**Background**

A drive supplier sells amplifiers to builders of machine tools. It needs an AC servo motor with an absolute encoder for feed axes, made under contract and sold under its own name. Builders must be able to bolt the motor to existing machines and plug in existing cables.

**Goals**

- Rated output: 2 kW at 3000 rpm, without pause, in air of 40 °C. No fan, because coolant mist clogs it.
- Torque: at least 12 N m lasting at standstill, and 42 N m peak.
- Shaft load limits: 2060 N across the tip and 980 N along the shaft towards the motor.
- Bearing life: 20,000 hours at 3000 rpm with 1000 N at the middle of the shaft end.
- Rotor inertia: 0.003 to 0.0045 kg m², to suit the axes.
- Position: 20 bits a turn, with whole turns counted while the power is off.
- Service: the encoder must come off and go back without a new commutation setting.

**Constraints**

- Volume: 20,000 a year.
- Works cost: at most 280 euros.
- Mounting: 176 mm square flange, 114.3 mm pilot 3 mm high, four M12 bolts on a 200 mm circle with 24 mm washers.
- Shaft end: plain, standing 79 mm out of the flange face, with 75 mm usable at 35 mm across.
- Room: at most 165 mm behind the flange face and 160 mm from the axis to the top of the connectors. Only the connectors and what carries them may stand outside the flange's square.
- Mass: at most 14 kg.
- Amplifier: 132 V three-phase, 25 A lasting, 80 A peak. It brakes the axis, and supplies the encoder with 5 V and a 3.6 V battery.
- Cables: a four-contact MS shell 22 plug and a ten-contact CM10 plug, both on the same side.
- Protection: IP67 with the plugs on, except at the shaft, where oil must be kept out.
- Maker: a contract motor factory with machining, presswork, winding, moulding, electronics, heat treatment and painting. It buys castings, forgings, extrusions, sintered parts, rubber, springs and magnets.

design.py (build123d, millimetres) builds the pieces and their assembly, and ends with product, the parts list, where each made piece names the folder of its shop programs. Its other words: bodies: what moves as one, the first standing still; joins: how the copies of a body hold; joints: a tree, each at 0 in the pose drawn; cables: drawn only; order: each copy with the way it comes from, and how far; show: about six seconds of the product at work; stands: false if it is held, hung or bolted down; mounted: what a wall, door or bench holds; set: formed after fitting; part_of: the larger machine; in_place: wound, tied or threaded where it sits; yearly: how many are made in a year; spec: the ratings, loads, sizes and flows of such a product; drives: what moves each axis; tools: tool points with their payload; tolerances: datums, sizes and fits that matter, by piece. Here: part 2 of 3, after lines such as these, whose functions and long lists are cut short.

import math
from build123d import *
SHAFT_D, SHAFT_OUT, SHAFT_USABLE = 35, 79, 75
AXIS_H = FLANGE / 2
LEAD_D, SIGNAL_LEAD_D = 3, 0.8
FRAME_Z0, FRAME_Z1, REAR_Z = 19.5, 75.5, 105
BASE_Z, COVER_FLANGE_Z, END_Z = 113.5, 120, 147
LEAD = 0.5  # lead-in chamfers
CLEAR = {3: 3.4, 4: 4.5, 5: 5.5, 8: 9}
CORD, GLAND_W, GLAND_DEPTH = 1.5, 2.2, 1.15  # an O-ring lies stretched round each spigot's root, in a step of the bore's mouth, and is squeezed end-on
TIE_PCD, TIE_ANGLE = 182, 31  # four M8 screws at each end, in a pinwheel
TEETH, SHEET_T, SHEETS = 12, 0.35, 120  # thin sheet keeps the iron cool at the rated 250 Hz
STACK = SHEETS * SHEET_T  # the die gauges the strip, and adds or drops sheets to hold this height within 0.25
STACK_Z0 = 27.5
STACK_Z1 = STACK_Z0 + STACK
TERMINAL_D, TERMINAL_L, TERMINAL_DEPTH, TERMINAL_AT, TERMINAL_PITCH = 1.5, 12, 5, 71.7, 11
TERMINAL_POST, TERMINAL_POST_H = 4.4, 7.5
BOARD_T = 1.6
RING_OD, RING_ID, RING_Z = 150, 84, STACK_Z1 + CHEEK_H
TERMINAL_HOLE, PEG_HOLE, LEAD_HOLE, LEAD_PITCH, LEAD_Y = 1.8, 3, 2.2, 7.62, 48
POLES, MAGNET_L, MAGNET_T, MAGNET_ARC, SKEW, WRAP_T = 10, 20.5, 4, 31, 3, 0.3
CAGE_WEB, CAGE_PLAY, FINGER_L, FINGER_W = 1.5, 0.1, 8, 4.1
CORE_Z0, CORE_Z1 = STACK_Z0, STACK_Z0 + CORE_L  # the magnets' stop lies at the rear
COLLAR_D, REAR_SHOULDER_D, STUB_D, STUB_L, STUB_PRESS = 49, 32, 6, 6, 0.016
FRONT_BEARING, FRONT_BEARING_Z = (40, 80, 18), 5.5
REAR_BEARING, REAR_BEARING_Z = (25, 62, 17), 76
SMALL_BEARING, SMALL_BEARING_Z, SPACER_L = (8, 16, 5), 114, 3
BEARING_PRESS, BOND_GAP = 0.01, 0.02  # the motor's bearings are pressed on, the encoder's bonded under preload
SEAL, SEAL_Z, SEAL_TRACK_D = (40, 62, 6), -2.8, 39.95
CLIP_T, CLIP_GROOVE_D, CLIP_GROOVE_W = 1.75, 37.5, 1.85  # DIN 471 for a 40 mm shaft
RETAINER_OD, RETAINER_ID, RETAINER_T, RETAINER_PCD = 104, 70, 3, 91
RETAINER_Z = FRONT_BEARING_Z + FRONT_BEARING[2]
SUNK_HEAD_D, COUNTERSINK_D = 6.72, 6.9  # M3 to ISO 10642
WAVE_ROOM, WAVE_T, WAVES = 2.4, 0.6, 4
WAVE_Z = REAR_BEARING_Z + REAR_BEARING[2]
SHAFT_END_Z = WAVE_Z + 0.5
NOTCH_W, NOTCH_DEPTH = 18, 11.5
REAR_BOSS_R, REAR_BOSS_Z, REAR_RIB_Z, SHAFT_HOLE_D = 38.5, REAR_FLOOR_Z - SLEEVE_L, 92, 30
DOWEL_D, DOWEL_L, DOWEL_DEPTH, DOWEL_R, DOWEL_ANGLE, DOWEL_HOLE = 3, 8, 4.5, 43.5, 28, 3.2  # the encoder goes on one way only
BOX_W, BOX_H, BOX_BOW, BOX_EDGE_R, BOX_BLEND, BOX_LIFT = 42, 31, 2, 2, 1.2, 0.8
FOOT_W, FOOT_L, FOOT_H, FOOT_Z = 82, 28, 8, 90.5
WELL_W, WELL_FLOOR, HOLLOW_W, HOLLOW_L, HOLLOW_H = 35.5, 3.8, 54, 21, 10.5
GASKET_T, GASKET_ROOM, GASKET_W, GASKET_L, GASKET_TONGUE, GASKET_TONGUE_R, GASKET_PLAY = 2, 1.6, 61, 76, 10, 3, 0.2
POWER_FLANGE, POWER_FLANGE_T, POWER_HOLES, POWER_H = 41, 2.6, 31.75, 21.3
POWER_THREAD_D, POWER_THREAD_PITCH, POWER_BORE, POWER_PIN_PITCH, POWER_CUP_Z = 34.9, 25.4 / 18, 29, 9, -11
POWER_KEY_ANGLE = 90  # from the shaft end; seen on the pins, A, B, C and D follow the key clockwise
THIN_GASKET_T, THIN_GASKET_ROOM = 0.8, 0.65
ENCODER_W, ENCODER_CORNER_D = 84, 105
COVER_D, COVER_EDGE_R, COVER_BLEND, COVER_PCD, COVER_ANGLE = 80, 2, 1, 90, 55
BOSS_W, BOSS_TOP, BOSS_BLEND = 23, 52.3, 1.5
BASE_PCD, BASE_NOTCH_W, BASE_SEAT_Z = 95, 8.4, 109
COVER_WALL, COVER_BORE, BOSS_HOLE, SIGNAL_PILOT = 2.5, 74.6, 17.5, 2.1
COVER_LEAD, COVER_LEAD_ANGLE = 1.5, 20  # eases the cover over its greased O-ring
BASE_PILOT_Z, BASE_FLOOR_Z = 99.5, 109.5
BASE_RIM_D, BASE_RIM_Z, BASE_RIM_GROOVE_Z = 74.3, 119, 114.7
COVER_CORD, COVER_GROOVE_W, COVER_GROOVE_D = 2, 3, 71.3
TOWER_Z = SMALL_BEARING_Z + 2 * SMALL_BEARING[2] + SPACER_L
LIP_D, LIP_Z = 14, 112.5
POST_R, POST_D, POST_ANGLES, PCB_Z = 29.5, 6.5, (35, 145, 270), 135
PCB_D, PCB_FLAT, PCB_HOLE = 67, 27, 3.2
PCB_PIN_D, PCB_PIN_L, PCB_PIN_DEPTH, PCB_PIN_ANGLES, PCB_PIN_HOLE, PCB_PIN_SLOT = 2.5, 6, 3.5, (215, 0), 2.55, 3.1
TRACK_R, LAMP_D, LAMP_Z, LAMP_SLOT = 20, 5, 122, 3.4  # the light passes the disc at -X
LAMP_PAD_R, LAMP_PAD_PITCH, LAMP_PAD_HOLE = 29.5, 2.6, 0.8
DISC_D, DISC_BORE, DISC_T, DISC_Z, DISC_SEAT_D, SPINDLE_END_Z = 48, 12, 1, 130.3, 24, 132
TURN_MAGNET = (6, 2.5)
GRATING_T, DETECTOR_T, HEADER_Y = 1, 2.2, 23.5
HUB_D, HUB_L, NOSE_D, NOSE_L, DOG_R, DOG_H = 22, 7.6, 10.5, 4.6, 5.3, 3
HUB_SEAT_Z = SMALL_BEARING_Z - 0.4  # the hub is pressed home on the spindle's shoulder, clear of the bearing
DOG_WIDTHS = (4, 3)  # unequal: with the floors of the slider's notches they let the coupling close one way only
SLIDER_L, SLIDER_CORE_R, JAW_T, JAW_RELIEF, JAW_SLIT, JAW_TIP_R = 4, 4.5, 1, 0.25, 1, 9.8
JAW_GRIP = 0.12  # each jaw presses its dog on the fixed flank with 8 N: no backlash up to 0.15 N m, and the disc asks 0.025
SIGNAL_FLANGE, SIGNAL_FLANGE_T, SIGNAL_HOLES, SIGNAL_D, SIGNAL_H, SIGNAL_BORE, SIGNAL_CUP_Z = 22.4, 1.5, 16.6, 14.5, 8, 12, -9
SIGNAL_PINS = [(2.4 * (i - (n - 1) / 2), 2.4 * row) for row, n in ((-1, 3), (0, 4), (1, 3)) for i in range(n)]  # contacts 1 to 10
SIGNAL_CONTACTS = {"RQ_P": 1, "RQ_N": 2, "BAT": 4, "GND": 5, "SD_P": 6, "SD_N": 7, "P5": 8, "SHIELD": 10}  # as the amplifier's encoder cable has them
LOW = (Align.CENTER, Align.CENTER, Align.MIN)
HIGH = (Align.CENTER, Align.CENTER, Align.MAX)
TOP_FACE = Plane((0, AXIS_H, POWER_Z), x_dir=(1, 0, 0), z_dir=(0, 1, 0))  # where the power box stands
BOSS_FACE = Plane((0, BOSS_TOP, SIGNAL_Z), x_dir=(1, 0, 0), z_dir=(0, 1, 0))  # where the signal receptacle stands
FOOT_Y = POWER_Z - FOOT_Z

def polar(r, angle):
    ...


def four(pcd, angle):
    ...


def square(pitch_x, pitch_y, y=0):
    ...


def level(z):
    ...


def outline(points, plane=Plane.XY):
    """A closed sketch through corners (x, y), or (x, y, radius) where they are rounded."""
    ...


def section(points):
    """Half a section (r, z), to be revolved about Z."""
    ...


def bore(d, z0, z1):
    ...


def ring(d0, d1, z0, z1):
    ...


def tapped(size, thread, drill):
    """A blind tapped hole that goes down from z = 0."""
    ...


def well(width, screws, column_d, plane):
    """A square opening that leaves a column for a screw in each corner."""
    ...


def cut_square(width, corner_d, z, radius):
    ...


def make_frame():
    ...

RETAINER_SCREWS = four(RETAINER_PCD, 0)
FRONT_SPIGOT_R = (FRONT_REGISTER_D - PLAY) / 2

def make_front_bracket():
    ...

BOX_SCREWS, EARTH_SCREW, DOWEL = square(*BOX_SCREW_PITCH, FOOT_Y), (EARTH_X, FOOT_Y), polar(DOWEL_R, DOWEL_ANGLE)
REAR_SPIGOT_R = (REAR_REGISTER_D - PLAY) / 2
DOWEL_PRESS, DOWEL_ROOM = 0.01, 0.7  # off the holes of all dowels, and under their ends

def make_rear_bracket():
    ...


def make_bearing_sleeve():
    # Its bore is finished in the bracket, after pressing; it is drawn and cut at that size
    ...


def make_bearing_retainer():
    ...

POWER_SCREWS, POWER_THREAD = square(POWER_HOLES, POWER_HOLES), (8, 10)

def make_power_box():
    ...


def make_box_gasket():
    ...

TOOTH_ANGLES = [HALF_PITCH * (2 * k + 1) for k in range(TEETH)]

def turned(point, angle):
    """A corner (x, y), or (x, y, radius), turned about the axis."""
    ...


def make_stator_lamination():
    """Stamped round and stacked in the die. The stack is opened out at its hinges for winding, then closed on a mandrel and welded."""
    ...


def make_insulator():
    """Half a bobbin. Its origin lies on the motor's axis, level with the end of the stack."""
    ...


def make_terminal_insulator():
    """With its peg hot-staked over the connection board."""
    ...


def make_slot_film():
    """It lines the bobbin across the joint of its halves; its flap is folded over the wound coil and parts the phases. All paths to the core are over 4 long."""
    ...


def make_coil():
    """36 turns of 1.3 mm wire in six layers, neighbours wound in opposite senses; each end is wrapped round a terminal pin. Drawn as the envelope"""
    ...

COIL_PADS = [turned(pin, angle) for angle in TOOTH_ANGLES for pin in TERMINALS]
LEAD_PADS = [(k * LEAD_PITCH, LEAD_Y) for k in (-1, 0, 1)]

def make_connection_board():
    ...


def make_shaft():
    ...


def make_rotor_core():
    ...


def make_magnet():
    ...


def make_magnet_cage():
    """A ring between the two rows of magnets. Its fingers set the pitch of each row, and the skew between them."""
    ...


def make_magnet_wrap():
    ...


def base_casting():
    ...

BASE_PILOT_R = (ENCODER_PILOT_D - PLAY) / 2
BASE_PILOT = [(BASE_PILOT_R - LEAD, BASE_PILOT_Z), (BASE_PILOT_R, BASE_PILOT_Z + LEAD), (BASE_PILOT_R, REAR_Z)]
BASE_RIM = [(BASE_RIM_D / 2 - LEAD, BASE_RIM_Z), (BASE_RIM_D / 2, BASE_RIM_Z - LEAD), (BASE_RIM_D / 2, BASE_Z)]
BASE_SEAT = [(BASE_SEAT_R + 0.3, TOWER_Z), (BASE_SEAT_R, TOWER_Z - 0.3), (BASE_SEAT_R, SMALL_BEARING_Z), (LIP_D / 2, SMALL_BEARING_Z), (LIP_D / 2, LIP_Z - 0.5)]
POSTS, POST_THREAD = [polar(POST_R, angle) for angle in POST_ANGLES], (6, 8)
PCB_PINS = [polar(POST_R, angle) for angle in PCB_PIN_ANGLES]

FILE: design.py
def make_encoder_base():
    far = ENCODER_CORNER_D
    with BuildPart() as base:
        add(base_casting())
        revolve(section([(0, BASE_PILOT_Z), *BASE_PILOT, (far, REAR_Z), (far, WAVE_Z), (0, WAVE_Z)]), Axis.Z, mode=Mode.SUBTRACT)
        revolve(section([(0, PCB_Z), (BASE_RIM[0][0], PCB_Z), *BASE_RIM, (far, BASE_Z), (far, END_Z), (0, END_Z)]), Axis.Z, mode=Mode.SUBTRACT)
        revolve(section([(0, TOWER_Z), *BASE_SEAT, (0, LIP_Z - 0.5)]), Axis.Z, mode=Mode.SUBTRACT)
        revolve(ring(COVER_GROOVE_D, BASE_RIM_D + 1, BASE_RIM_GROOVE_Z, BASE_RIM_GROOVE_Z + COVER_GROOVE_W), Axis.Z, mode=Mode.SUBTRACT)
        with Locations(four(BASE_PCD, 45)):
            Hole(CLEAR[4] / 2, 2 * END_Z)
        with Locations(four(COVER_PCD, COVER_ANGLE)):
            Hole(3 / 2, 2 * END_Z)  # M3
        with Locations([(x, y, PCB_Z) for x, y in POSTS]):
            add(tapped(3, *POST_THREAD), mode=Mode.SUBTRACT)
        with Locations([(x, y, PCB_Z) for x, y in PCB_PINS]):
            Hole((PCB_PIN_D - DOWEL_PRESS) / 2, PCB_PIN_DEPTH + DOWEL_ROOM)
        with Locations(DOWEL):
            Hole(DOWEL_HOLE / 2, 2 * END_Z)
        with Locations((-TRACK_R, 0, LAMP_Z)):
            Cylinder(LAMP_D / 2, 10, align=LOW, mode=Mode.SUBTRACT)
    return base.part


SIGNAL_SCREWS = square(SIGNAL_HOLES, SIGNAL_HOLES)


def cover_room():
    r, top = COVER_BORE / 2, END_Z - COVER_WALL
    mouth = r + COVER_LEAD * math.tan(math.radians(COVER_LEAD_ANGLE))
    return section([(0, BASE_Z), (mouth, BASE_Z), (r, BASE_Z + COVER_LEAD), (r - 0.4, top, 1), (0, top)])


def cover_pockets():
    """The flange's corners are cored from below."""
    inner, side, corner = COVER_BORE / 2 + 2.1, ENCODER_W / 2 - 2, ENCODER_CORNER_D / 2 - 2
    before = [*(polar(inner, angle) for angle in (49, 37, 25, 13)), (side, polar(inner, 13)[1]), (side, math.sqrt(corner**2 - side**2)), polar(corner, 50)]
    after = [polar(inner, 77), polar(inner, 69), polar(inner, 61), (side / math.tan(math.radians(60)), side), (polar(inner, 77)[0], side)]
    with BuildSketch(level(BASE_Z)) as pockets:
        for corners in (before, after):
            with PolarLocations(0, 4):
                add(outline([(x, y, 0.5) for x, y in corners]))
    return pockets.sketch


def make_encoder_cover():
    r, boss = COVER_D / 2, BOSS_TOP - 36
    with BuildPart() as cover:
        revolve(section([(0, COVER_FLANGE_Z - 1), (r, COVER_FLANGE_Z - 1), (r - 0.5, END_Z, COVER_EDGE_R), (0, END_Z)]), Axis.Z)
        with BuildSketch(BOSS_FACE.offset(-boss)):
            RectangleRounded(BOSS_W + 0.3, BOSS_W + 0.3, 2)
        extrude(amount=boss, taper=0.8)
        fillet([e for e in cover.edges(Select.NEW)], BOSS_BLEND)
        extrude(cut_square(ENCODER_W, ENCODER_CORNER_D, BASE_Z, 1.5), COVER_FLANGE_Z - BASE_Z, taper=1)
        revolve(section([(r - 1, BASE_Z), (r + 1.2 * COVER_BLEND, COVER_FLANGE_Z), (r, COVER_FLANGE_Z, COVER_BLEND), (r - 0.1, COVER_FLANGE_Z + 1.5 * COVER_BLEND)]), Axis.Z)  # blend
        revolve(cover_room(), Axis.Z, mode=Mode.SUBTRACT)
        extrude(cover_pockets(), COVER_FLANGE_Z - BASE_Z - COVER_WALL, taper=1.5, mode=Mode.SUBTRACT)
        with Locations(four(COVER_PCD, COVER_ANGLE)):
            Hole(CLEAR[3] / 2, 2 * END_Z)
        with Locations(BOSS_FACE):
            with Locations(SIGNAL_SCREWS):
                Cylinder(SIGNAL_PILOT / 2, 8, align=HIGH, mode=Mode.SUBTRACT)
        extrude(well(BOSS_HOLE, SIGNAL_SCREWS, 5, BOSS_FACE), boss + 2, dir=(0, -1, 0), taper=0.6, mode=Mode.SUBTRACT)
    return cover.part


SPINDLE_SEAT_R, SPINDLE_STUB_R = (SMALL_BEARING[0] - BOND_GAP) / 2, (STUB_D + STUB_PRESS) / 2
SPINDLE_FRONT = [(SPINDLE_STUB_R - 0.3, HUB_SEAT_Z - STUB_L), (SPINDLE_STUB_R, HUB_SEAT_Z - STUB_L + LEAD), (SPINDLE_STUB_R, HUB_SEAT_Z),
                 (SPINDLE_SEAT_R - 0.2, HUB_SEAT_Z), (SPINDLE_SEAT_R, SMALL_BEARING_Z), (SPINDLE_SEAT_R, TOWER_Z), (NOSE_D / 2 - 0.2, TOWER_Z),
                 (NOSE_D / 2 - 0.2, TOWER_Z + 1), (DISC_SEAT_D / 2, TOWER_Z + 1)]
SPINDLE_REAR = [(DISC_BORE / 2 - 0.35, SPINDLE_END_Z), (DISC_BORE / 2 - 0.05, SPINDLE_END_Z - 0.3), (DISC_BORE / 2 - 0.05, DISC_Z), (DISC_SEAT_D / 2, DISC_Z)]
MAGNET_POCKET_D = TURN_MAGNET[0] + 0.1


def make_encoder_spindle():
    floor = SPINDLE_END_Z - TURN_MAGNET[1]
    with BuildPart() as spindle:
        revolve(section([(0, HUB_SEAT_Z - STUB_L), *SPINDLE_FRONT, *SPINDLE_REAR[::-1], (MAGNET_POCKET_D / 2, SPINDLE_END_Z), (MAGNET_POCKET_D / 2, floor), (0, floor)]), Axis.Z)
    return spindle.part


SPACER_OD, SPACER_ID = SMALL_BEARING[1] - 0.1, 13.5


def make_bearing_spacer():
    with BuildPart() as spacer:
        revolve(ring(SPACER_ID, SPACER_OD, 0, SPACER_L), Axis.Z)
    return spacer.part


def hub_dogs(z, stock=0):
    with BuildSketch(level(z)) as dogs:
        for way, width in zip((1, -1), DOG_WIDTHS):
            with Locations((way * (DOG_R + HUB_D / 4), 0)):
                Rectangle(HUB_D / 2, width + 2 * stock)
        Circle(HUB_D / 2, mode=Mode.INTERSECT)
    return dogs.sketch


def make_coupling_hub():
    with BuildPart() as hub:
        revolve(section([(STUB_D / 2, LEAD), (STUB_D / 2 + LEAD, 0), (NOSE_D / 2, 0), (NOSE_D / 2, NOSE_L), (HUB_D / 2, NOSE_L), (HUB_D / 2, HUB_L), (STUB_D / 2, HUB_L)]), Axis.Z)
        extrude(hub_dogs(HUB_L), DOG_H)
    return hub.part


def dog_notch(way, width):
    """What the slider leaves free for one dog: a notch with a fixed flank and half a floor at +Y, and a slit behind the jaw at -Y. The dog comes from -Z, over a lead-in on both flanks."""
    top, fixed, tip, jaw = SLIDER_L / 2, width / 2, JAW_GRIP - width / 2, -width / 2 - JAW_RELIEF
    mouth, floor = 0.8 - top, DOG_H - top
    corners = [(0, top), (jaw, top), (tip, floor), (tip, mouth), (jaw, -top), (fixed + LEAD, -top), (fixed, mouth), (fixed, floor), (0, floor)]
    with BuildPart() as notch:
        extrude(outline(corners, Plane.YZ.offset(way * SLIDER_CORE_R)), HUB_D / 2, dir=(way, 0, 0))
        with BuildSketch():
            with Locations((way * (SLIDER_CORE_R + JAW_TIP_R) / 2, jaw / 2)):
                RectangleRounded(JAW_TIP_R - SLIDER_CORE_R, -jaw, 0.35)
            with Locations((way * (SLIDER_CORE_R + HUB_D / 4), jaw - JAW_T - JAW_SLIT / 2)):
                SlotOverall(HUB_D / 2, JAW_SLIT)
        extrude(amount=top, both=True)
    return notch.part


def make_coupling_slider():
    """The middle of the cross-slide coupling. Each face takes one hub; either may go first, and the encoder keeps its angle to the shaft."""
    with BuildPart() as slider:
        Cylinder(HUB_D / 2, SLIDER_L)
        for way, width in zip((1, -1), DOG_WIDTHS):
            with Locations(Rot(0, 0, 0), Rot(0, 0, 90) * Rot(180, 0, 0)):
                add(dog_notch(way, width), mode=Mode.SUBTRACT)
    return slider.part


PCB_SLOT_ANGLE = sum(PCB_PIN_ANGLES) / 2 - 90  # along the line of the two dowels
LAMP_PADS = [(-LAMP_PAD_R, way * LAMP_PAD_PITCH / 2) for way in (1, -1)]


def make_encoder_board():
    with BuildPart() as board:
        with BuildSketch():
            Circle(PCB_D / 2)
            with Locations((0, PCB_FLAT + 10)):
                Rectangle(PCB_D, 20, mode=Mode.SUBTRACT)
        extrude(amount=BOARD_T)
        with Locations(POSTS):
            Hole(PCB_HOLE / 2)
        with Locations(LAMP_PADS):
            Hole(LAMP_PAD_HOLE / 2)
        with BuildSketch():  # a hole and a slot for the dowels
            with Locations(PCB_PINS[0]):
                Circle(PCB_PIN_HOLE / 2)
            with Locations(PCB_PINS[1]):
                SlotOverall(PCB_PIN_SLOT, PCB_PIN_HOLE, rotation=PCB_SLOT_ANGLE)
        extrude(amount=BOARD_T, mode=Mode.SUBTRACT)
    return board.part


# ================================================================ Bought pieces
def make_tube(d0, d1, height):
    """Plain washers and the code disc."""
    with BuildPart() as tube:
        revolve(ring(d0, d1, 0, height), Axis.Z)
    return tube.part


def make_block(x, y, z):
    with BuildPart() as block:
        Box(x, y, z, align=LOW)
    return block.part


def make_pin(d, length):
    """Dowels and terminal pins."""
    with BuildPart() as pin:
        Cylinder(d / 2, length, align=LOW)
        chamfer(pin.edges().filter_by(GeomType.CIRCLE), d / 10)
    return pin.part


def make_toothed_washer(d0, d1, height):
    with BuildPart() as washer:
        revolve(ring(d0, d1, 0, height), Axis.Z)
        with PolarLocations(d1 / 2, 6):
            Box((d1 - d0) / 2, d1 / 5, 3 * height, mode=Mode.SUBTRACT)
    return washer.part


def make_spring_washer(d0, d1, height):
    with BuildPart() as washer:
        revolve(section([(d0 / 2, 0), (d1 / 2, 0, height / 5), (d1 / 2, height, height / 5), (d0 / 2, height)]), Axis.Z, 354)
    return washer.part


def make_cap_screw(d, length):
    head, key = {3: (5.5, 2.5), 4: (7, 3), 5: (8.5, 4), 8: (13, 6)}[d]
    tip = min(0.12 * d, 0.6)
    with BuildPart() as screw:
        revolve(section([(0, -length), (d / 2 - tip, -length), (d / 2, tip - length), (d / 2, 0), (head / 2, 0), (head / 2, d, d / 8), (0, d)]), Axis.Z)
        with BuildSketch(level(d)):
            RegularPolygon(key / 2, 6, major_radius=False)
        extrude(amount=-0.55 * d, mode=Mode.SUBTRACT)
        if d >= 5:  # knurl
            with BuildSketch(level(d / 8)), PolarLocations(head / 2, 6 * d):
                Rectangle(0.3, 0.3, rotation=45)
            extrude(amount=d, mode=Mode.SUBTRACT)
    return screw.part


def make_countersunk_screw(d, length):
    head, key = {3: (SUNK_HEAD_D, 2)}[d]
    with BuildPart() as screw:
        revolve(section([(0, -length), (0.38 * d, -length), (d / 2, 0.12 * d - length), (d / 2, (d - head) / 2), (head / 2, 0), (0, 0)]), Axis.Z)
        with BuildSketch():
            RegularPolygon(key / 2, 6, major_radius=False)
        extrude(amount=-0.4 * d, mode=Mode.SUBTRACT)
    return screw.part


def make_pan_screw(d, length):
    head, height = {2.5: (5, 2.1), 3: (5.6, 2.4), 4: (8, 3.1)}[d]
    with BuildPart() as screw:
        revolve(section([(0, -length), (0.38 * d, -length), (d / 2, 0.12 * d - length), (d / 2, 0), (head / 2, 0), (head / 2, height, 0.55 * height), (0, height)]), Axis.Z)
        with BuildSketch(level(height)):
            Rectangle(0.55 * head, 0.12 * head)
            Rectangle(0.12 * head, 0.55 * head)
        extrude(amount=-0.6 * height, mode=Mode.SUBTRACT)
    return screw.part


def raceway(size):
    """Pitch radius and ball diameter of a deep-groove bearing."""
    return (size[0] + size[1]) / 4, 0.3 * (size[1] - size[0])


def make_inner_ring(size, corner):
    (d, _, width), (pitch, ball) = size, raceway(size)
    with BuildPart() as race:
        revolve(section([(d / 2, 0, corner), (pitch - ball / 3, 0), (pitch - ball / 3, width), (d / 2, width, corner)]), Axis.Z)
        with Locations((0, 0, width / 2)), PolarLocations(pitch, 9):
            Sphere(ball / 2, rotation=(0, 90, 0))
    return race.part


def make_outer_ring(size, corner):
    """The outer ring with its two seals."""
    (_, outside, width), (pitch, ball) = size, raceway(size)
    lip, land, sunk, seal = pitch - 0.3 * ball, pitch + ball / 3, 0.04 * width, 0.11 * width
    with BuildPart() as race:
        revolve(section([(lip, sunk), (land, sunk), (land, 0), (outside / 2, 0, corner), (outside / 2, width, corner), (land, width), (land, width - sunk),
                         (lip, width - sunk), (lip, width - seal), (land, width - seal), (land, seal), (lip, seal)]), Axis.Z)
        with Locations((0, 0, width / 2)):
            Torus(pitch, ball / 2 + 0.01, mode=Mode.SUBTRACT)
    return race.part


def make_o_ring(d, cord):
    with BuildPart() as seal:
        Torus((d + cord) / 2, cord / 2)
    return seal.part


def make_oil_seal():
    r0, r1, width = SEAL[0] / 2, SEAL[1] / 2 + 0.04, SEAL[2]
    with BuildPart() as seal:  # the lip faces the oil outside
        revolve(section([(r1, 0), (r1, width - 0.6), (r1 - 0.6, width), (r0 + 0.6, width), (r0 + 0.6, 3), (r0 - 0.25, 1.8), (r0 + 0.8, 0.6), (r0 + 3, 0.6),
                         (r0 + 3, width - 2), (r1 - 2, width - 2), (r1 - 2, 0)]), Axis.Z)
    return seal.part


def make_circlip():
    r = CLIP_GROOVE_D / 2
    with BuildPart() as clip:
        with BuildSketch():
            with Locations((0, -1.1)):
                Circle(r + 3.3)
            with Locations((4.2, r + 2.6), (-4.2, r + 2.6)):
                Circle(3)
                Circle(1.25, mode=Mode.SUBTRACT)
            Circle(r, mode=Mode.SUBTRACT)
            with Locations((0, r + 2)):
                Rectangle(3, 10, mode=Mode.SUBTRACT)
        extrude(amount=CLIP_T)
    return clip.part


def make_wave_spring():
    rise, outside = (WAVE_ROOM + 0.2 - WAVE_T) / 2, REAR_BEARING[1] / 2
    with BuildPart() as spring:
        for start in (0, 180):
            edges = [Edge.make_spline([(*polar(r, a), rise * (1 + math.cos(math.radians(WAVES * a))) - 0.1) for a in range(start, start + 181, 5)]) for r in (outside - 4.5, outside - 0.4)]
            add(Solid.extrude(Face.make_surface_from_curves(*edges), (0, 0, WAVE_T)))
    return spring.part


def make_power_shell():
    r, pitch, first = POWER_THREAD_D / 2, POWER_THREAD_PITCH, POWER_FLANGE_T + 3.6
    thread = [point for k in range(9) for point in ((r - 0.2, first + k * pitch), (r, first + (k + 0.5) * pitch))]  # shallow rings
    with BuildPart() as shell:
        with BuildSketch():
            RectangleRounded(POWER_FLANGE, POWER_FLANGE, 3.5)
            with Locations(POWER_SCREWS):
                Circle(1.7, mode=Mode.SUBTRACT)
        extrude(amount=POWER_FLANGE_T)
        revolve(section([(0, -7), (r - 1.6, -7), (r - 1.6, 0), (r - 0.85, 0), (r - 0.85, first - 0.6), *thread, (r - 0.2, first + 9 * pitch), (r - 0.85, first + 9 * pitch + 0.6), (r - 0.85, POWER_H, 0.8), (0, POWER_H)]), Axis.Z)
        Hole(POWER_BORE / 2)
        with Locations((0, POWER_BORE / 2 - 0.3, 5)):  # key
            Box(2.4, 2, POWER_H - 7, align=LOW)
    return shell.part


POWER_PINS = square(POWER_PIN_PITCH, POWER_PIN_PITCH)
POWER_CONTACTS = {letter: turned(pin, POWER_KEY_ANGLE) for letter, pin in zip("ADCB", POWER_PINS)}


def make_insert(d, z0, z1, pins, pin_d):
    with BuildPart() as insert:
        revolve(bore(d, z0, z1), Axis.Z)
        with Locations(pins):
            Hole(pin_d / 2)
    return insert.part


def make_contact(d, cup_d, cup_z, insert_z, tip_z):
    # pin and solder cup
    with BuildPart() as pin:
        revolve(section([(0, cup_z), (cup_d / 2, cup_z), (cup_d / 2, insert_z), (d / 2, insert_z), (d / 2, tip_z, 0.4 * d), (0, tip_z)]), Axis.Z)
    return pin.part


def make_flange_gasket(width, hole, screws, screw_hole):
    with BuildPart() as gasket:
        with BuildSketch():
            RectangleRounded(width, width, width / 12)
            Circle(hole / 2, mode=Mode.SUBTRACT)
            with Locations(screws):
                Circle(screw_hole / 2, mode=Mode.SUBTRACT)
        extrude(amount=THIN_GASKET_T)
    return gasket.part


def make_signal_shell():
    r = SIGNAL_D / 2
    with BuildPart() as shell:
        revolve(section([(0, -6), (r - 0.5, -6), (r - 0.5, 0), (r, 0), (r, SIGNAL_H, 0.3), (0, SIGNAL_H)]), Axis.Z)
        for side in (Plane.YZ, Plane.YZ.rotated((0, 0, 180))):  # bayonet tracks
            extrude(outline([(-2.6, SIGNAL_H + 1), (-2.6, 2.8, 1.4), (2.2, 2.8, 1), (2.2, 5, 1), (0.2, 5.2), (4, SIGNAL_H + 1)], side.offset(r - 1.5)), 3, dir=side.z_dir, mode=Mode.SUBTRACT)
        revolve(bore(SIGNAL_D - 1.2, -6, SIGNAL_H), Axis.Z)
        with BuildSketch():
            RectangleRounded(SIGNAL_FLANGE, SIGNAL_FLANGE, 2)
            with Locations(SIGNAL_SCREWS):
                Circle(1.4, mode=Mode.SUBTRACT)
        extrude(amount=SIGNAL_FLANGE_T)
        Hole(SIGNAL_BORE / 2)
    return shell.part


POWER_PLUG_W, POWER_PLUG_H, POWER_PLUG_Y0, POWER_PLUG_Y1 = 21.2, 7, 2, 18
POWER_HEADER_WALL, POWER_HEADER_Y1, POWER_BLADE_D = 1.2, 10, 1.9
POWER_PLUG_Z = POWER_HEADER_WALL + POWER_PLUG_H / 2


def power_plug_body():
    """One bevelled corner keys it."""
    x, z0, z1 = POWER_PLUG_W / 2, POWER_HEADER_WALL, POWER_HEADER_WALL + POWER_PLUG_H
    with BuildPart() as body:
        extrude(outline([(-x, z0), (x, z0), (x, z1 - 2), (x - 2, z1), (-x, z1)], Plane.XZ.offset(-POWER_PLUG_Y0)), POWER_PLUG_Y1 - POWER_PLUG_Y0, dir=(0, 1, 0))
    return body.part


def make_header_contact():
    r = LEAD_HOLE / 2 - 0.1
    with BuildPart() as contact:
        with Locations((0, 0, -BOARD_T - 1.5)):
            Cylinder(r, BOARD_T + 1.5 + POWER_PLUG_Z + r + 0.2, align=LOW)
        with Locations(Pos(0, 0, POWER_PLUG_Z) * Rot(-90, 0, 0)):
            Cylinder(POWER_BLADE_D / 2, POWER_HEADER_Y1 - 1, align=LOW)
    return contact.part


def make_plug_contact():
    with BuildPart() as contact:
        with Locations(Pos(0, POWER_PLUG_Y0, POWER_PLUG_Z) * Rot(-90, 0, 0)):
            Cylinder(LEAD_D / 2 + 0.2, POWER_PLUG_Y1 - POWER_PLUG_Y0, align=LOW)
            Cylinder(POWER_BLADE_D / 2, POWER_HEADER_Y1 - POWER_PLUG_Y0, align=LOW, mode=Mode.SUBTRACT)
    return contact.part


def make_power_header():
    with BuildPart() as header:
        with Locations((0, POWER_HEADER_Y1)):
            Box(POWER_PLUG_W + 2 * POWER_HEADER_WALL, 13, POWER_PLUG_H + 2 * POWER_HEADER_WALL, align=(Align.CENTER, Align.MAX, Align.MIN))
        add(power_plug_body(), mode=Mode.SUBTRACT)
        with Locations((0, 7, POWER_PLUG_Z)):  # window for the latch
            Box(6.4, 3, POWER_PLUG_H, align=LOW, mode=Mode.SUBTRACT)
        with GridLocations(LEAD_PITCH, 0, 3, 1):
            add(make_header_contact(), mode=Mode.SUBTRACT)
    return header.part


def make_power_plug():
    top = POWER_HEADER_WALL + POWER_PLUG_H
    with BuildPart() as plug:
        add(power_plug_body())
        extrude(outline([(6, top), (8.5, top), (8.5, top + 0.6)], Plane.YZ), 3, both=True)  # latch
        with Locations([Pos(x, 0, POWER_PLUG_Z) * Rot(-90, 0, 0) for x, _ in LEAD_PADS]):
            Cylinder(LEAD_D / 2 + 0.2, POWER_PLUG_Y1, align=LOW, mode=Mode.SUBTRACT)
    return plug.part


LUG_T, LUG_NECK, LUG_BARREL, LUG_D = 0.8, 6, 6, 4.4


def make_earth_terminal():
    with BuildPart() as lug:
        with BuildSketch():
            Circle(4)
            Rectangle(LUG_NECK + 1.5, 4, align=(Align.MIN, Align.CENTER))
            Circle(2.15, mode=Mode.SUBTRACT)
        extrude(amount=LUG_T)
        with Locations(Pos(LUG_NECK, 0, LUG_D / 2 + 0.1) * Rot(0, 90, 0)):
            Cylinder(LUG_D / 2, LUG_BARREL, align=LOW)
    return lug.part


def make_lamp():
    with BuildPart() as lamp:
        revolve(section([(0, 0), (LAMP_D / 2 - 0.03, 0), (LAMP_D / 2 - 0.03, 5.5), (2, 5.5), (2, 7, 1.4), (0, 7)]), Axis.Z)
        with GridLocations(0, 1.8, 1, 2):
            Cylinder(0.25, 2, align=HIGH)
    return lamp.part


def make_turn_magnet():
    with BuildPart() as magnet:
        Cylinder(TURN_MAGNET[0] / 2, TURN_MAGNET[1], align=LOW)
        chamfer(magnet.edges().filter_by(GeomType.CIRCLE), 0.2)
    return magnet.part


HEADER_NETS = ("P5", "GND", "BAT", "SD_P", "SD_N", "RQ_N", "RQ_P", "SHIELD")
HEADER_PITCH, HEADER_WAYS, PLUG_END = 1.25, len(HEADER_NETS), 4.5  # JST GH, side entry
PLUG_W = HEADER_PITCH * (HEADER_WAYS + 1)


def make_header():
    with BuildPart() as header:
        Box(PLUG_W + 2, 4.1, 4.25, align=LOW)
        with Locations((0, 0.5, 0.7)):
            Box(PLUG_W, 3.1, 2.8, align=LOW, mode=Mode.SUBTRACT)
            Box(4, 1.2, 4, align=LOW, mode=Mode.SUBTRACT)  # window for the latch
    return header.part


def make_plug():
    with BuildPart() as plug:
        with Locations((0, -1.05, 0.7)):
            Box(PLUG_W, PLUG_END + 1.05, 2.8, align=(Align.CENTER, Align.MIN, Align.MIN))
        extrude(outline([(0, 3.5), (1.05, 3.5), (1.05, 3.9)], Plane.YZ), 1.8, both=True)  # latch
    return plug.part


# ================================================================ Places
MOTOR = Location(Plane((0, 0, AXIS_H), x_dir=(0, 1, 0), z_dir=(1, 0, 0)))
BOX = MOTOR * Location(TOP_FACE)
POWER = BOX * Pos(0, 0, BOX_H + THIN_GASKET_ROOM)
SIGNAL = MOTOR * Location(BOSS_FACE) * Pos(0, 0, THIN_GASKET_ROOM)
HEADER = MOTOR * Pos(0, HEADER_Y, PCB_Z + BOARD_T)
FLIP = Rot(180, 0, 0)
POWER_HEADER = MOTOR * Pos(0, LEAD_Y, RING_Z + BOARD_T)
LUG = BOX * Pos(*EARTH_SCREW) * Rot(0, 0, -20)
TIES, TIE_SEAT_T, TIE_SPRING_T = four(TIE_PCD, TIE_ANGLE), 1, 2
TIE_SEATS = [MOTOR * Pos(x, y, NOTCH_DEPTH) * FLIP for x, y in TIES] + [MOTOR * Pos(x, y, REAR_Z) for x, y in TIES]
COVER_SEATS = [MOTOR * Pos(x, y, COVER_FLANGE_Z) for x, y in four(COVER_PCD, COVER_ANGLE)]
BOX_SEATS = [BOX * Pos(x, y, FOOT_H) for x, y in BOX_SCREWS]


def at(z, x=0, y=0):
    return MOTOR * Pos(x, y, z)


def up(z):
    return Pos(0, 0, z)


if __name__ == "__main__":
    lamination, insulator, terminal_insulator, film, coil = make_stator_lamination(), make_insulator(), make_terminal_insulator(), make_slot_film(), make_coil()
    magnet, hub, terminal, board_dowel = make_magnet(), make_coupling_hub(), make_pin(TERMINAL_D, TERMINAL_L), make_pin(PCB_PIN_D, PCB_PIN_L)
    teeth = [MOTOR * Rot(0, 0, angle) for angle in TOOTH_ANGLES]

    small_inner, small_outer = make_inner_ring(SMALL_BEARING, 0.3), make_outer_ring(SMALL_BEARING, 0.3)
    small_places = [at(SMALL_BEARING_Z), at(TOWER_Z - SMALL_BEARING[2])]
    tie_seat, tie_spring, front_screw, rear_screw = make_tube(8.4, 13, TIE_SEAT_T), make_spring_washer(8.1, 12.7, TIE_SPRING_T), make_cap_screw(8, 25), make_cap_screw(8, 50)
    box_spring, box_screw, power_washer, power_screw = make_spring_washer(5.1, 8.8, 1.2), make_cap_screw(5, 16), make_toothed_washer(3.2, 6, 0.4), make_cap_screw(3, 10)
    cover_seat, cover_spring, cover_screw = make_tube(3.2, 6, 0.5), make_spring_washer(3.1, 5.6, 1), make_pan_screw(3, 14)
    retainer_screw, base_screw, board_screw, signal_screw = make_countersunk_screw(3, 10), make_cap_screw(4, 12), make_pan_screw(3, 6), make_pan_screw(2.5, 8)
    header_contact, plug_contact = make_header_contact(), make_plug_contact()
    power_pin, signal_pin = make_contact(3.6, 5, POWER_CUP_Z, -7, 18), make_contact(1, 1.4, SIGNAL_CUP_Z, -6, 6.5)
    assembly = Compound(children=[
        MOTOR * make_frame(),  # Frame-1
        MOTOR * make_front_bracket(),  # Front bracket-1
        MOTOR * make_rear_bracket(),  # Rear bracket-1
        at(FRAME_Z0 + GLAND_DEPTH / 2) * make_o_ring(2 * FRONT_SPIGOT_R, CORD),  # Front O-ring-1
        at(FRAME_Z1 - GLAND_DEPTH / 2) * make_o_ring(2 * REAR_SPIGOT_R, CORD),  # Rear O-ring-1
        *[seat * tie_seat for seat in TIE_SEATS],  # Frame washer
        *[seat * up(TIE_SEAT_T) * tie_spring for seat in TIE_SEATS],  # Frame spring washer
        *[seat * up(TIE_SEAT_T + TIE_SPRING_T) * front_screw for seat in TIE_SEATS[:4]],  # Front screw
        *[seat * up(TIE_SEAT_T + TIE_SPRING_T) * rear_screw for seat in TIE_SEATS[4:]],  # Rear screw
        *[at(STACK_Z0 + k * SHEET_T) * lamination for k in range(SHEETS)],  # Stator lamination
        *[tooth * up(STACK_Z0) * FLIP * insulator for tooth in teeth],  # Insulator
        *[tooth * up(STACK_Z1) * terminal_insulator for tooth in teeth],  # Terminal insulator
        *[at(STACK_Z1 + TERMINAL_POST_H - TERMINAL_DEPTH, x, y) * terminal for x, y in COIL_PADS],  # Terminal pin
        *[tooth * up(STACK_Z0 + STACK / 2) * side * film for tooth in teeth for side in (up(0), FLIP)],  # Slot film
        *[tooth * up(STACK_Z0 + STACK / 2) * coil for tooth in teeth],  # Stator coil
        at(RING_Z) * make_connection_board(),  # Connection board-1
        POWER_HEADER * make_power_header(),  # Power header-1
        *[POWER_HEADER * Pos(x, 0) * header_contact for x, _ in LEAD_PADS],  # Power header contact
        POWER_HEADER * make_power_plug(),  # Power plug-1
        *[POWER_HEADER * Pos(x, 0) * plug_contact for x, _ in LEAD_PADS],  # Power plug contact
        MOTOR * make_shaft(),  # Shaft-1
        at(CORE_Z1) * FLIP * make_rotor_core(),  # Rotor core-1
        at(CORE_Z0 + MAGNET_L) * make_magnet_cage(),  # Magnet cage-1
        *[at(CORE_Z0 + row * (MAGNET_L + CAGE_WEB)) * Rot(0, 0, 360 / POLES * k + row * SKEW) * magnet for row in (0, 1) for k in range(POLES)],  # Rotor magnet
        at(CORE_Z0) * make_magnet_wrap(),  # Magnet wrap-1
        at(FRONT_BEARING_Z) * make_inner_ring(FRONT_BEARING, 1.1),  # Front bearing inner ring-1
        at(FRONT_BEARING_Z) * make_outer_ring(FRONT_BEARING, 1.1),  # Front bearing outer ring-1
        at(REAR_BEARING_Z) * make_inner_ring(REAR_BEARING, 1.1),  # Rear bearing inner ring-1
        at(REAR_BEARING_Z) * make_outer_ring(REAR_BEARING, 1.1),  # Rear bearing outer ring-1
        at(FRONT_BEARING_Z - CLIP_T) * make_circlip(),  # Circlip-1
        at(RETAINER_Z) * make_bearing_retainer(),  # Bearing retainer-1
        *[at(RETAINER_Z + RETAINER_T - (COUNTERSINK_D - SUNK_HEAD_D) / 2, x, y) * retainer_screw for x, y in RETAINER_SCREWS],  # Retainer screw with thread lock
        at(SEAL_Z) * make_oil_seal(),  # Oil seal-1
        at(REAR_BOSS_Z) * make_bearing_sleeve(),  # Bearing sleeve-1
        at(WAVE_Z) * make_wave_spring(),  # Wave spring-1
        BOX * make_power_box(),  # Power box-1
        BOX * Pos(0, FOOT_Y, (GASKET_ROOM - GASKET_T) / 2) * make_box_gasket(),  # Box gasket-1
        *[seat * box_spring for seat in BOX_SEATS],  # Box spring washer
        *[seat * up(1.2) * box_screw for seat in BOX_SEATS],  # Box screw
        LUG * make_earth_terminal(),  # Earth terminal-1
        LUG * up(LUG_T) * make_spring_washer(4.1, 7, 1.2),  # Earth spring washer-1
        LUG * up(LUG_T + 1.2) * make_pan_screw(4, 8),  # Earth screw-1
        POWER * up(-(THIN_GASKET_T + THIN_GASKET_ROOM) / 2) * make_flange_gasket(POWER_FLANGE, WELL_W - 3, POWER_SCREWS, 3.4),  # Power gasket-1
        POWER * Rot(0, 0, POWER_KEY_ANGLE) * make_power_shell(),  # Power receptacle-1
        POWER * make_insert(POWER_BORE, -7, 5, POWER_PINS, 3.6),  # Power insert-1
        *[POWER * Pos(x, y) * power_pin for x, y in POWER_PINS],  # Power contact
        *[POWER * Pos(x, y, POWER_FLANGE_T) * power_washer for x, y in POWER_SCREWS],  # Power receptacle washer
        *[POWER * Pos(x, y, POWER_FLANGE_T + 0.4) * power_screw for x, y in POWER_SCREWS],  # Power receptacle screw with thread lock
        at(SHAFT_END_Z) * hub,  # Coupling hub-1
        at(HUB_SEAT_Z) * Rot(0, 0, 90) * FLIP * hub,  # Coupling hub-2
        at((SHAFT_END_Z + HUB_SEAT_Z) / 2) * make_coupling_slider(),  # Coupling slider-1
        MOTOR * make_encoder_base(),  # Encoder base-1
        at(REAR_Z - DOWEL_DEPTH, *DOWEL) * make_pin(DOWEL_D, DOWEL_L),  # Base dowel-1
        at(REAR_Z - GLAND_DEPTH / 2) * make_o_ring(2 * BASE_PILOT_R, CORD),  # Base O-ring-1
        *[at(BASE_SEAT_Z, x, y) * base_screw for x, y in four(BASE_PCD, 45)],  # Base screw with thread lock
        *[place * small_inner for place in small_places],  # Encoder bearing inner ring
        *[place * small_outer for place in small_places],  # Encoder bearing outer ring
        at(SMALL_BEARING_Z + SMALL_BEARING[2]) * make_bearing_spacer(),  # Bearing spacer-1
        MOTOR * make_encoder_spindle(),  # Encoder spindle-1
        at(DISC_Z) * make_tube(DISC_BORE, DISC_D, DISC_T),  # Code disc-1
        at(SPINDLE_END_Z - TURN_MAGNET[1]) * make_turn_magnet(),  # Turn magnet-1
        at(LAMP_Z, -TRACK_R) * make_lamp(),  # Encoder LED-1
        *[at(PCB_Z - PCB_PIN_DEPTH, x, y) * board_dowel for x, y in PCB_PINS],  # Board dowel
        at(PCB_Z) * make_encoder_board(),  # Encoder board-1
        at(PCB_Z - DETECTOR_T, -TRACK_R) * make_block(7, 7, DETECTOR_T),  # Detector-1
        at(PCB_Z - DETECTOR_T - GRATING_T, -TRACK_R) * make_block(6, 6, GRATING_T),  # Grating-1
        HEADER * make_header(),  # Board header-1
        HEADER * make_plug(),  # Harness plug-1
        *[at(PCB_Z + BOARD_T, x, y) * board_screw for x, y in POSTS],  # Board screw with thread lock
        at(BASE_RIM_GROOVE_Z + COVER_GROOVE_W / 2) * make_o_ring(COVER_GROOVE_D - 0.3, COVER_CORD),  # Cover O-ring-1
        MOTOR * make_encoder_cover(),  # Encoder cover-1
        *[seat * cover_seat for seat in COVER_SEATS],  # Cover washer
        *[seat * up(0.5) * cover_spring for seat in COVER_SEATS],  # Cover spring washer
        *[seat * up(1.5) * cover_screw for seat in COVER_SEATS],  # Cover screw
        SIGNAL * up(-(THIN_GASKET_T + THIN_GASKET_ROOM) / 2) * make_flange_gasket(SIGNAL_FLANGE, SIGNAL_D - 0.5, SIGNAL_SCREWS, 2.8),  # Signal gasket-1
        SIGNAL * make_signal_shell(),  # Signal receptacle-1
        SIGNAL * make_insert(SIGNAL_BORE, -6, 2, SIGNAL_PINS, 1),  # Signal insert-1
        *[SIGNAL * Pos(x, y) * signal_pin for x, y in SIGNAL_PINS],  # Signal contact
        *[SIGNAL * Pos(x, y, SIGNAL_FLANGE_T) * signal_screw for x, y in SIGNAL_SCREWS],  # Signal receptacle screw
    ])


# ================================================================ Product
def place(location, point=(0, 0, 0)):
    return [round(v, 3) for v in (location * Pos(point)).position]


def way(location, direction):
    return [round(v, 4) for v in ((location * Pos(direction)).position - location.position).normalized()]


def wire(d, colour, *points):
    """A lead through (location, point, direction); all leads lie on the fixed body."""
    return {"d": d, "finish": f"{colour} rubber", "through": [["stator", place(where, point), way(where, direction)] for where, point, direction in points]}


def copies(name, count, first=1):
    return [f"{name}-{k}" for k in range(first, first + count)]


def put(names, direction=None, travel=None):
    return {"put": [names] if isinstance(names, str) else names, **({"from": direction, "travel": travel} if direction else {})}


def magnet_step(k):
    """Each magnet is laid between two fingers of the cage."""
    row, pole = divmod(k, POLES)
    return put(f"Rotor magnet-{k + 1}", way(MOTOR, (*polar(1, 360 / POLES * pole + row * SKEW + MAGNET_ARC / 2), 0)), 10)


def bearing(name, k=1):
    return [f"{name} inner ring-{k}", f"{name} outer ring-{k}"]


def gland_limits(d, z, way):
    return [{"at": [d / 2 + GLAND_W / 2, 0, z + way * GLAND_DEPTH], "place": 0.04}, {"at": [d / 2 + GLAND_W, 0, z + way * GLAND_DEPTH / 2], "size": "H10"}]


def made(folder, material, finish):
    return {"folder": folder, "material": material, "finish": finish}


def bought(name, material, finish, grams=None, **more):
    return {"bought": name, "material": material, "finish": finish, **({"grams": grams} if grams else {}), **more}


FRONT, REAR, ABOVE = [-1, 0, 0], [1, 0, 0], [0, 0, 1]
PAINT, DIE_CAST = "#2c2d2a paint", "aluminium A380"
FRONT_BEARING_NAME = "ball bearing 6208-2RZ C3, 40 x 80 x 18, non-contact seals"
REAR_BEARING_NAME = "ball bearing 6305-2RZ C3, 25 x 62 x 17, non-contact seals"
POWER_NAME = "CE05-2A22-22PD sealed power receptacle, MS shell 22, 4 contacts, 46 A, 500 V"
HEADER_NAME = "keyed power header, 3 ways at 7.62, side entry, 32 A, 630 V, 150 C"
PLUG_NAME = "keyed and latching power plug, 3 ways at 7.62, crimp contacts for 2.5 mm2, 32 A, 630 V, 150 C"
SIGNAL_NAME = "CM10-R10P signal receptacle, 10 contacts, 3 A"
SHEET_NAMES, COILS, MAGNETS = copies("Stator lamination", SHEETS), copies("Stator coil", TEETH), copies("Rotor magnet", 2 * POLES)
FILMS, PINS = copies("Slot film", 2 * TEETH), copies("Terminal pin", 2 * TEETH)


def phase_lead(colour, k, pin):
    """It lies in a bight in the window, long enough to tip the box aside and reach the plug."""
    x, (bight, z) = LEAD_PADS[k][0], ((13, 84), (17.5, 87.2), (22, 90.4))[k]
    return wire(LEAD_D, colour, (POWER_HEADER, (x, POWER_PLUG_Y1, POWER_PLUG_Z), (0, 1, 0)), (MOTOR, ((x + bight) / 2, 76, z), (2.5, 1, 0)), (MOTOR, (bight, 86, z), (0, 1, 0)),
                (MOTOR, ((pin[0] + bight) / 2, 96.5, z - 1.5), (-2, 1, -0.5)), (POWER, (*pin, POWER_CUP_Z), (0, 0, 1)))


def earth_lead():
    """It has the most slack, so it is the last to pull tight."""
    loop = [((9, 80, 95.5), (1, 0, 0)), ((18, 88.5, 95.5), (0, 1, 0)), ((7, 97, 93), (-1, 0.3, -0.5))]
    return wire(LEAD_D, "green", (LUG, (LUG_NECK + LUG_BARREL, 0, LUG_D / 2), (1, 0, 0)), *((MOTOR, *point) for point in loop), (POWER, (*POWER_CONTACTS["D"], POWER_CUP_Z), (0, 0, 1)))


def signal_lead(k, colour, height):
    """It turns back over the header and lies in a loop on the board, long enough to reach the plug with the cover held aside; it leaves at a height that clears its neighbours."""
    pin = SIGNAL_PINS[SIGNAL_CONTACTS[HEADER_NETS[k]] - 1]
    x, back, bend = HEADER_PITCH * ((HEADER_WAYS - 1) / 2 - k), -11 - HEADER_PITCH * (HEADER_WAYS - 1 - k), 2.6
    z, turn = 2.1 + 2 * bend, -20
    return wire(SIGNAL_LEAD_D, colour, (HEADER, (x, PLUG_END, 2.1), (0, 1, 0)), (HEADER, (x, PLUG_END + bend, 2.1 + bend), (0, 0, 1)), (HEADER, (x, PLUG_END, z), (0, -1, 0)),
                (HEADER, (x, turn, z - 1), (0, -1, 0)), (HEADER, ((x + back) / 2, turn - (x - back) / 2, z - 1.5), (-1, 0, 0)), (HEADER, (back, turn, z - 2), (0, 1, 0)),
                (HEADER, (back, -2, height), (0, 1, 0)), (SIGNAL, (*pin, SIGNAL_CUP_Z), (0, 0, 1)))


def lamp_lead(colour, pad):
    side = math.copysign(0.9, pad[1])
    return wire(0.7, colour, (MOTOR, (-TRACK_R, side, LAMP_Z - 2), (0, 0, -1)), (MOTOR, (-TRACK_R - 4.5, side, LAMP_Z - 6), (-1, 0, 0)),
                (MOTOR, (*pad, LAMP_Z - 1), (0, 0, 1)), (MOTOR, (*pad, PCB_Z), (0, 0, 1)))


product = {
    "name": "AC servo motor 2 kW with absolute encoder",
    "yearly": 20000,
    "pieces": {
        "Frame": made("frame", "aluminium 6063-T6", PAINT),
        "Front bracket": made("front_bracket", DIE_CAST, PAINT),
        "Rear bracket": made("rear_bracket", DIE_CAST, PAINT),
        "Power box": made("power_box", DIE_CAST, PAINT),
        "Box gasket": made("box_gasket", "rubber NBR", "black rubber"),
        "Bearing retainer": made("bearing_retainer", "structural steel S355", "zinc steel"),
        "Bearing sleeve": made("bearing_sleeve", "steel C45", "steel"),
        "Stator lamination": made("stator_lamination", "electrical steel M270-35A", "steel"),
        "Insulator": made("insulator", "PPS-GF40", "#d9cfb4 plastic"),
        "Terminal insulator": {**made("terminal_insulator", "PPS-GF40", "#d9cfb4 plastic"), "set": True},
        "Connection board": made("connection_board", "FR4", "green plastic"),
        "Shaft": made("shaft", "steel C45", "steel"),
        "Rotor core": made("rotor_core", "structural steel S355", "steel"),
        "Magnet cage": made("magnet_cage", "PPS-GF40", "#d9cfb4 plastic"),
        "Coupling hub": made("coupling_hub", "sintered steel", "steel"),
        "Coupling slider": made("coupling_slider", "PPS-GF40", "#d9cfb4 plastic"),  # keeps its spring on the hot shaft; greased
        "Encoder base": made("encoder_base", DIE_CAST, "#85887c aluminium"),
        "Encoder spindle": made("encoder_spindle", "stainless steel 303", "stainless steel"),
        "Bearing spacer": made("bearing_spacer", "stainless steel 303", "stainless steel"),
        "Encoder board": made("encoder_board", "FR4", "green plastic"),
        "Encoder cover": made("encoder_cover", "PBT-GF30 V0", "#333432 plastic"),
        "Stator coil": bought("enamelled copper wire 1.3 mm, class H, 36 turns", "copper", "copper", 68),  # only the wire is bought: the maker winds it on the tooth
        "Slot film": bought("slot liner film DMD 0.25, class F, from the roll", "PET", "#e6d9dc plastic", 0.5, flexible=True),  # only the film is bought: the winder cuts and creases it
        "Terminal pin": bought("terminal pin 1.5 x 12 with a knurled foot, tinned brass, 15 A", "brass", "tin", 0.2),
        "Power header": bought(HEADER_NAME, "PPS-GF40", "black plastic", 2.8),
        "Power header contact": bought(HEADER_NAME, "brass", "tin", 0.4),
        "Power plug": bought(PLUG_NAME, "PPS-GF40", "black plastic", 3.2),
        "Power plug contact": bought(PLUG_NAME, "brass", "tin", 0.7),
        "Rotor magnet": bought("sintered NdFeB arc magnet N38SH, R48 x R52 x 20.5", "NdFeB", "nickel", 16.6),
        "Magnet wrap": bought("glass-fibre banding tape with epoxy, class H", "glass fibre", "#b9b27a plastic", 8),  # only the tape is bought: the maker winds and cures it
        "Front bearing inner ring": bought(FRONT_BEARING_NAME, "steel", "steel", 190),
        "Front bearing outer ring": bought(FRONT_BEARING_NAME, "steel", "steel", 180),
        "Rear bearing inner ring": bought(REAR_BEARING_NAME, "steel", "steel", 115),
        "Rear bearing outer ring": bought(REAR_BEARING_NAME, "steel", "steel", 115),
        "Encoder bearing inner ring": bought("ball bearing 688-ZZ, 8 x 16 x 5", "steel", "steel", 2),
        "Encoder bearing outer ring": bought("ball bearing 688-ZZ, 8 x 16 x 5", "steel", "steel", 2),
        "Circlip": bought("circlip DIN 471 40 x 1.75", "spring steel", "blackened steel", 6, flexible=True),
        "Wave spring": bought("wave spring washer for a 62 mm bearing, 4 waves, 0.6 thick, free height 4.4, 165 N at 2.4", "spring steel", "blackened steel", 3.5, flexible=True),
        "Oil seal": bought("radial shaft seal 40 x 62 x 6 FKM", "rubber FKM", "#4a2f24 rubber", 20),
        "Front O-ring": {"bought": "ORING 156x1.5", "material": "rubber NBR"},
        "Rear O-ring": {"bought": "ORING 158x1.5", "material": "rubber NBR"},
        "Base O-ring": {"bought": "ORING 49x1.5", "material": "rubber NBR"},
        "Cover O-ring": {"bought": "ORING 70x2", "material": "rubber NBR"},
        "Front screw": {"bought": "ISO4762 M8x25", "finish": "blackened steel"},
        "Rear screw": {"bought": "ISO4762 M8x50", "finish": PAINT},
        "Frame washer": bought("plain washer for socket screws, 8.4 x 13 x 1", "steel", PAINT),
        "Frame spring washer": bought("spring lock washer DIN 7980 8", "spring steel", PAINT),
        "Retainer screw with thread lock": {"bought": "ISO10642 M3x10", "finish": "blackened steel"},
        "Box screw": {"bought": "ISO4762 M5x16", "finish": PAINT},
        "Box spring washer": bought("spring lock washer DIN 7980 5", "spring steel", PAINT),
        "Earth screw": {"bought": "ISO7045 M4x8"},
        "Earth spring washer": bought("spring lock washer DIN 7980 4", "spring steel", "zinc steel"),
        "Earth terminal": bought("ring terminal M4, 2.5 mm2, protective earth", "copper", "tin", 1),
        "Power receptacle": bought(POWER_NAME, "aluminium", "nickel", 24),
        "Power insert": bought(POWER_NAME, "bakelite", "black plastic", 12),
        "Power contact": bought(POWER_NAME, "brass", "silver", 2.5),
        "Power gasket": bought("flange gasket for shell size 22, NBR", "rubber NBR", "black rubber"),
        "Power receptacle washer": bought("toothed lock washer DIN 6797 A 3.2, captive; it earths the shell", "spring steel", "blackened steel"),
        "Power receptacle screw with thread lock": {"bought": "ISO4762 M3x10", "finish": PAINT},
        "Base dowel": {"bought": "ISO2338 3x8"},
        "Board dowel": {"bought": "ISO2338 2.5x6"},
        "Base screw with thread lock": {"bought": "ISO4762 M4x12", "finish": "blackened steel"},
        "Code disc": bought("glass code disc 48 x 12 x 1, absolute and sine tracks", "glass", "clear", 4),
        "Grating": bought("glass index grating 6 x 6 x 1", "glass", "clear", 0.1),
        "Detector": bought("photodiode array with interpolator for optical encoders, 20 bit, 3.3 V 15 mA", "ceramic", "black plastic", 0.3),
        "Encoder LED": bought("collimated infrared LED 850 nm, 1.5 V 20 mA", "steel", "gold", 0.4),
        "Turn magnet": {"bought": "MAGNET 6x2.5"},  # magnetised across its diameter
        "Board header": bought("JST GH header SM08B-GHS-TB, 8 ways, 1 A", "PA6", "#e8e0c8 plastic", 0.3),
        "Harness plug": bought("JST GH plug GHR-08V-S, keyed and latching, 1 A", "PBT", "white plastic", 0.2),
        "Board screw with thread lock": {"bought": "ISO7045 M3x6"},
        "Cover screw": {"bought": "ISO7045 M3x14"},
        "Cover washer": bought("small plain washer ISO 7092 3", "steel", "zinc steel"),
        "Cover spring washer": bought("spring lock washer DIN 7980 3", "spring steel", "zinc steel"),
        "Signal receptacle": bought(SIGNAL_NAME, "zinc", "nickel", 7),
        "Signal insert": bought(SIGNAL_NAME, "PBT", "black plastic", 1.2),
        "Signal contact": bought(SIGNAL_NAME, "brass", "gold", 0.1),
        "Signal gasket": bought("flange gasket for CM10, NBR", "rubber NBR", "black rubber"),
        "Signal receptacle screw": {"bought": "TAPPING 2.5x8", "finish": "blackened steel"},
    },
    "bodies": {
        "stator": ["Frame-1"],
        "rotor": ["Shaft-1", "Rotor core-1", "Magnet cage-1", *MAGNETS, "Magnet wrap-1", "Front bearing inner ring-1", "Rear bearing inner ring-1", "Circlip-1",
                  *copies("Coupling hub", 2), "Coupling slider-1", "Encoder spindle-1", *copies("Encoder bearing inner ring", 2), "Code disc-1", "Turn magnet-1"],
    },
    "joins": [
        *([*pair, "press"] for pair in zip(SHEET_NAMES, SHEET_NAMES[1:])),  # by their interlocks
        *([sheet, "Frame-1", "press"] for sheet in SHEET_NAMES),  # shrunk in
        *([coil, f"{half}-{t + 1}", "glue"] for t, coil in enumerate(COILS) for half in ("Insulator", "Terminal insulator")),  # impregnating varnish
        *([film, COILS[k // 2], "glue"] for k, film in enumerate(FILMS)),
        *([pin, f"Terminal insulator-{k // 2 + 1}", "press"] for k, pin in enumerate(PINS)),
        *([pin, other, "solder"] for k, pin in enumerate(PINS) for other in (COILS[k // 2], "Connection board-1")),
        *([half, "Connection board-1", "stake"] for half in copies("Terminal insulator", TEETH)),
        *([contact, "Connection board-1", "solder"] for contact in copies("Power header contact", 3)),
        ["Power plug-1", "Power header-1", "snap"],
        ["Rotor core-1", "Shaft-1", "press"],  # shrunk on
        *([piece, "Rotor core-1", "glue"] for piece in ("Magnet cage-1", *MAGNETS)),
        *(["Magnet wrap-1", piece, "glue"] for piece in ("Magnet cage-1", *MAGNETS)),
        ["Front bearing outer ring-1", "Front bracket-1", "press"],
        ["Front bearing inner ring-1", "Shaft-1", "press"],
        ["Bearing sleeve-1", "Rear bracket-1", "press"],
        ["Base dowel-1", "Rear bracket-1", "press"],
        *([dowel, "Encoder base-1", "press"] for dowel in copies("Board dowel", 2)),
        ["Rear bearing inner ring-1", "Shaft-1", "press"],
        ["Circlip-1", "Shaft-1", "snap"],
        ["Oil seal-1", "Front bracket-1", "press"],
        ["Coupling hub-1", "Shaft-1", "press"],
        ["Coupling hub-2", "Encoder spindle-1", "press"],
        *([race, "Encoder spindle-1", "glue"] for race in copies("Encoder bearing inner ring", 2)),
        *([race, "Encoder base-1", "glue"] for race in copies("Encoder bearing outer ring", 2)),
        ["Code disc-1", "Encoder spindle-1", "glue"],
        ["Turn magnet-1", "Encoder spindle-1", "glue"],
        ["Encoder LED-1", "Encoder base-1", "glue"],
        ["Detector-1", "Encoder board-1", "solder"],
        ["Grating-1", "Detector-1", "glue"],
        ["Board header-1", "Encoder board-1", "solder"],
        ["Harness plug-1", "Board header-1", "snap"],
    ],
    "joints": [{"name": "shaft", "type": "hinge", "on": "stator", "moves": "rotor", "at": [0, 0, AXIS_H], "axis": REAR}],
    "drives": [{"joint": "shaft", "by": ["Stator coil-1", "Rotor core-1"], "rated": 6.4, "peak": 42, "speed": 3000 * 6, "brake": False}],
    # 2060 N is the limit for the shaft. Held without pause at 3000 rpm it gives the bearings 1700 and 3400 hours; 1200 N at the middle of the shaft end gives 20,000.
    "tools": [{"on": "Shaft-1", "at": [-SHAFT_OUT, 0, AXIS_H], "payload_kg": 210}],  # the rated 2060 N across the shaft's tip, as a weight
    # The amplifier stands in its own cabinet, so all leads end at the two receptacles.
    #   Power: 132 V three-phase from the amplifier's bridge, 10 A rated, 21 A at stall, about 72 A peak. Contacts A, B, C; 2.5 mm2 leads; keyed plug; connection board; terminal pins; coils.
    #   Earth: contact D; green lead; a screw of its own on bare metal of the rear bracket. Bare pads carry it on to the box, and toothed washers to the shell.
    #   Encoder: 5 V, 0.1 A from the amplifier, and 3.6 V from its battery. Signal receptacle; eight leads with the request and data pairs and the shield; plug; encoder board.
    #   LED: 3.3 V, 20 mA from the encoder board, by two leads. Detector, turn sensor and temperature sensor sit on that board.
    #   Stop: the amplifier takes the power off and shorts the phases. It also holds the fuses and the overload trip. There is no brake and no fan.
    "cables": [
        phase_lead("red", 0, POWER_CONTACTS["A"]),
        phase_lead("white", 1, POWER_CONTACTS["B"]),
        phase_lead("black", 2, POWER_CONTACTS["C"]),
        earth_lead(),
        *(signal_lead(k, *lead) for k, lead in enumerate((("red", 4), ("black", 7), ("orange", 4), ("blue", 4), ("white", 2.5), ("yellow", 7), ("brown", 4), ("grey", 2.5)))),
        lamp_lead("red", LAMP_PADS[0]),
        lamp_lead("black", LAMP_PADS[1]),
    ],
    "order": [
        {"group": "wired board", "steps": [put("Connection board-1"), put(["Power header-1", *copies("Power header contact", 3)], REAR, 5)]},
        # The core is wound opened out, then closed and welded; the board is staked and soldered, and the whole is varnished with the header capped.
        {"group": "wound stator", "steps": [
            put(SHEET_NAMES[0]), *(put(sheet, REAR, 2) for sheet in SHEET_NAMES[1:]), put(copies("Insulator", TEETH), FRONT, 25), put(copies("Terminal insulator", TEETH), REAR, 25),
            put(PINS, REAR, 10), put(FILMS[::2], REAR, 65), put(FILMS[1::2], REAR, 65), {"put": COILS, "in_place": "wound"}, put("@wired board", REAR, 10)]},
        # The magnets go on unmagnetised. The wrapped rotor is magnetised as a whole, and balanced to G2.5 by drilling the core's faces.
        {"group": "rotor", "steps": [
            put("Shaft-1"), put("Rotor core-1", REAR, 75), put("Magnet cage-1", FRONT, 40), *(magnet_step(k) for k in range(2 * POLES)),
            {"put": ["Magnet wrap-1"], "in_place": "wound"}, put(bearing("Rear bearing"), REAR, 25), put("Coupling hub-1", REAR, 10)]},
        # A sleeve through the seal's seat backs the inner ring while the rotor is pressed in.
        {"group": "front end", "steps": [
            put("Front bracket-1"), put(bearing("Front bearing"), REAR, 25), put("Bearing retainer-1", REAR, 10), put(copies("Retainer screw with thread lock", 4), REAR, 15),
            put("Front O-ring-1", REAR, 15), put("@rotor", REAR, 110), put("Circlip-1", FRONT, 90), put("Oil seal-1", FRONT, 85)]},
        {"group": "rear end", "steps": [put("Rear bracket-1"), put("Bearing sleeve-1", FRONT, 30), put("Base dowel-1", REAR, 10), put("Rear O-ring-1", FRONT, 10), put("Wave spring-1", FRONT, 30)]},
        # The four leads are soldered to the contacts and crimped to plug and terminal on the bench.
        {"group": "box", "steps": [
            put("Power box-1"), put("Power gasket-1", ABOVE, 5), put(["Power receptacle-1", "Power insert-1", *copies("Power contact", 4)], ABOVE, 15),
            put(copies("Power receptacle washer", 4), ABOVE, 20), put(copies("Power receptacle screw with thread lock", 4), ABOVE, 20)]},
        # The grating is set to the board's dowel holes under a microscope.
        {"group": "sensor board", "steps": [put("Encoder board-1"), put("Detector-1", FRONT, 5), put("Board header-1", REAR, 5), put("Grating-1", FRONT, 5)]},
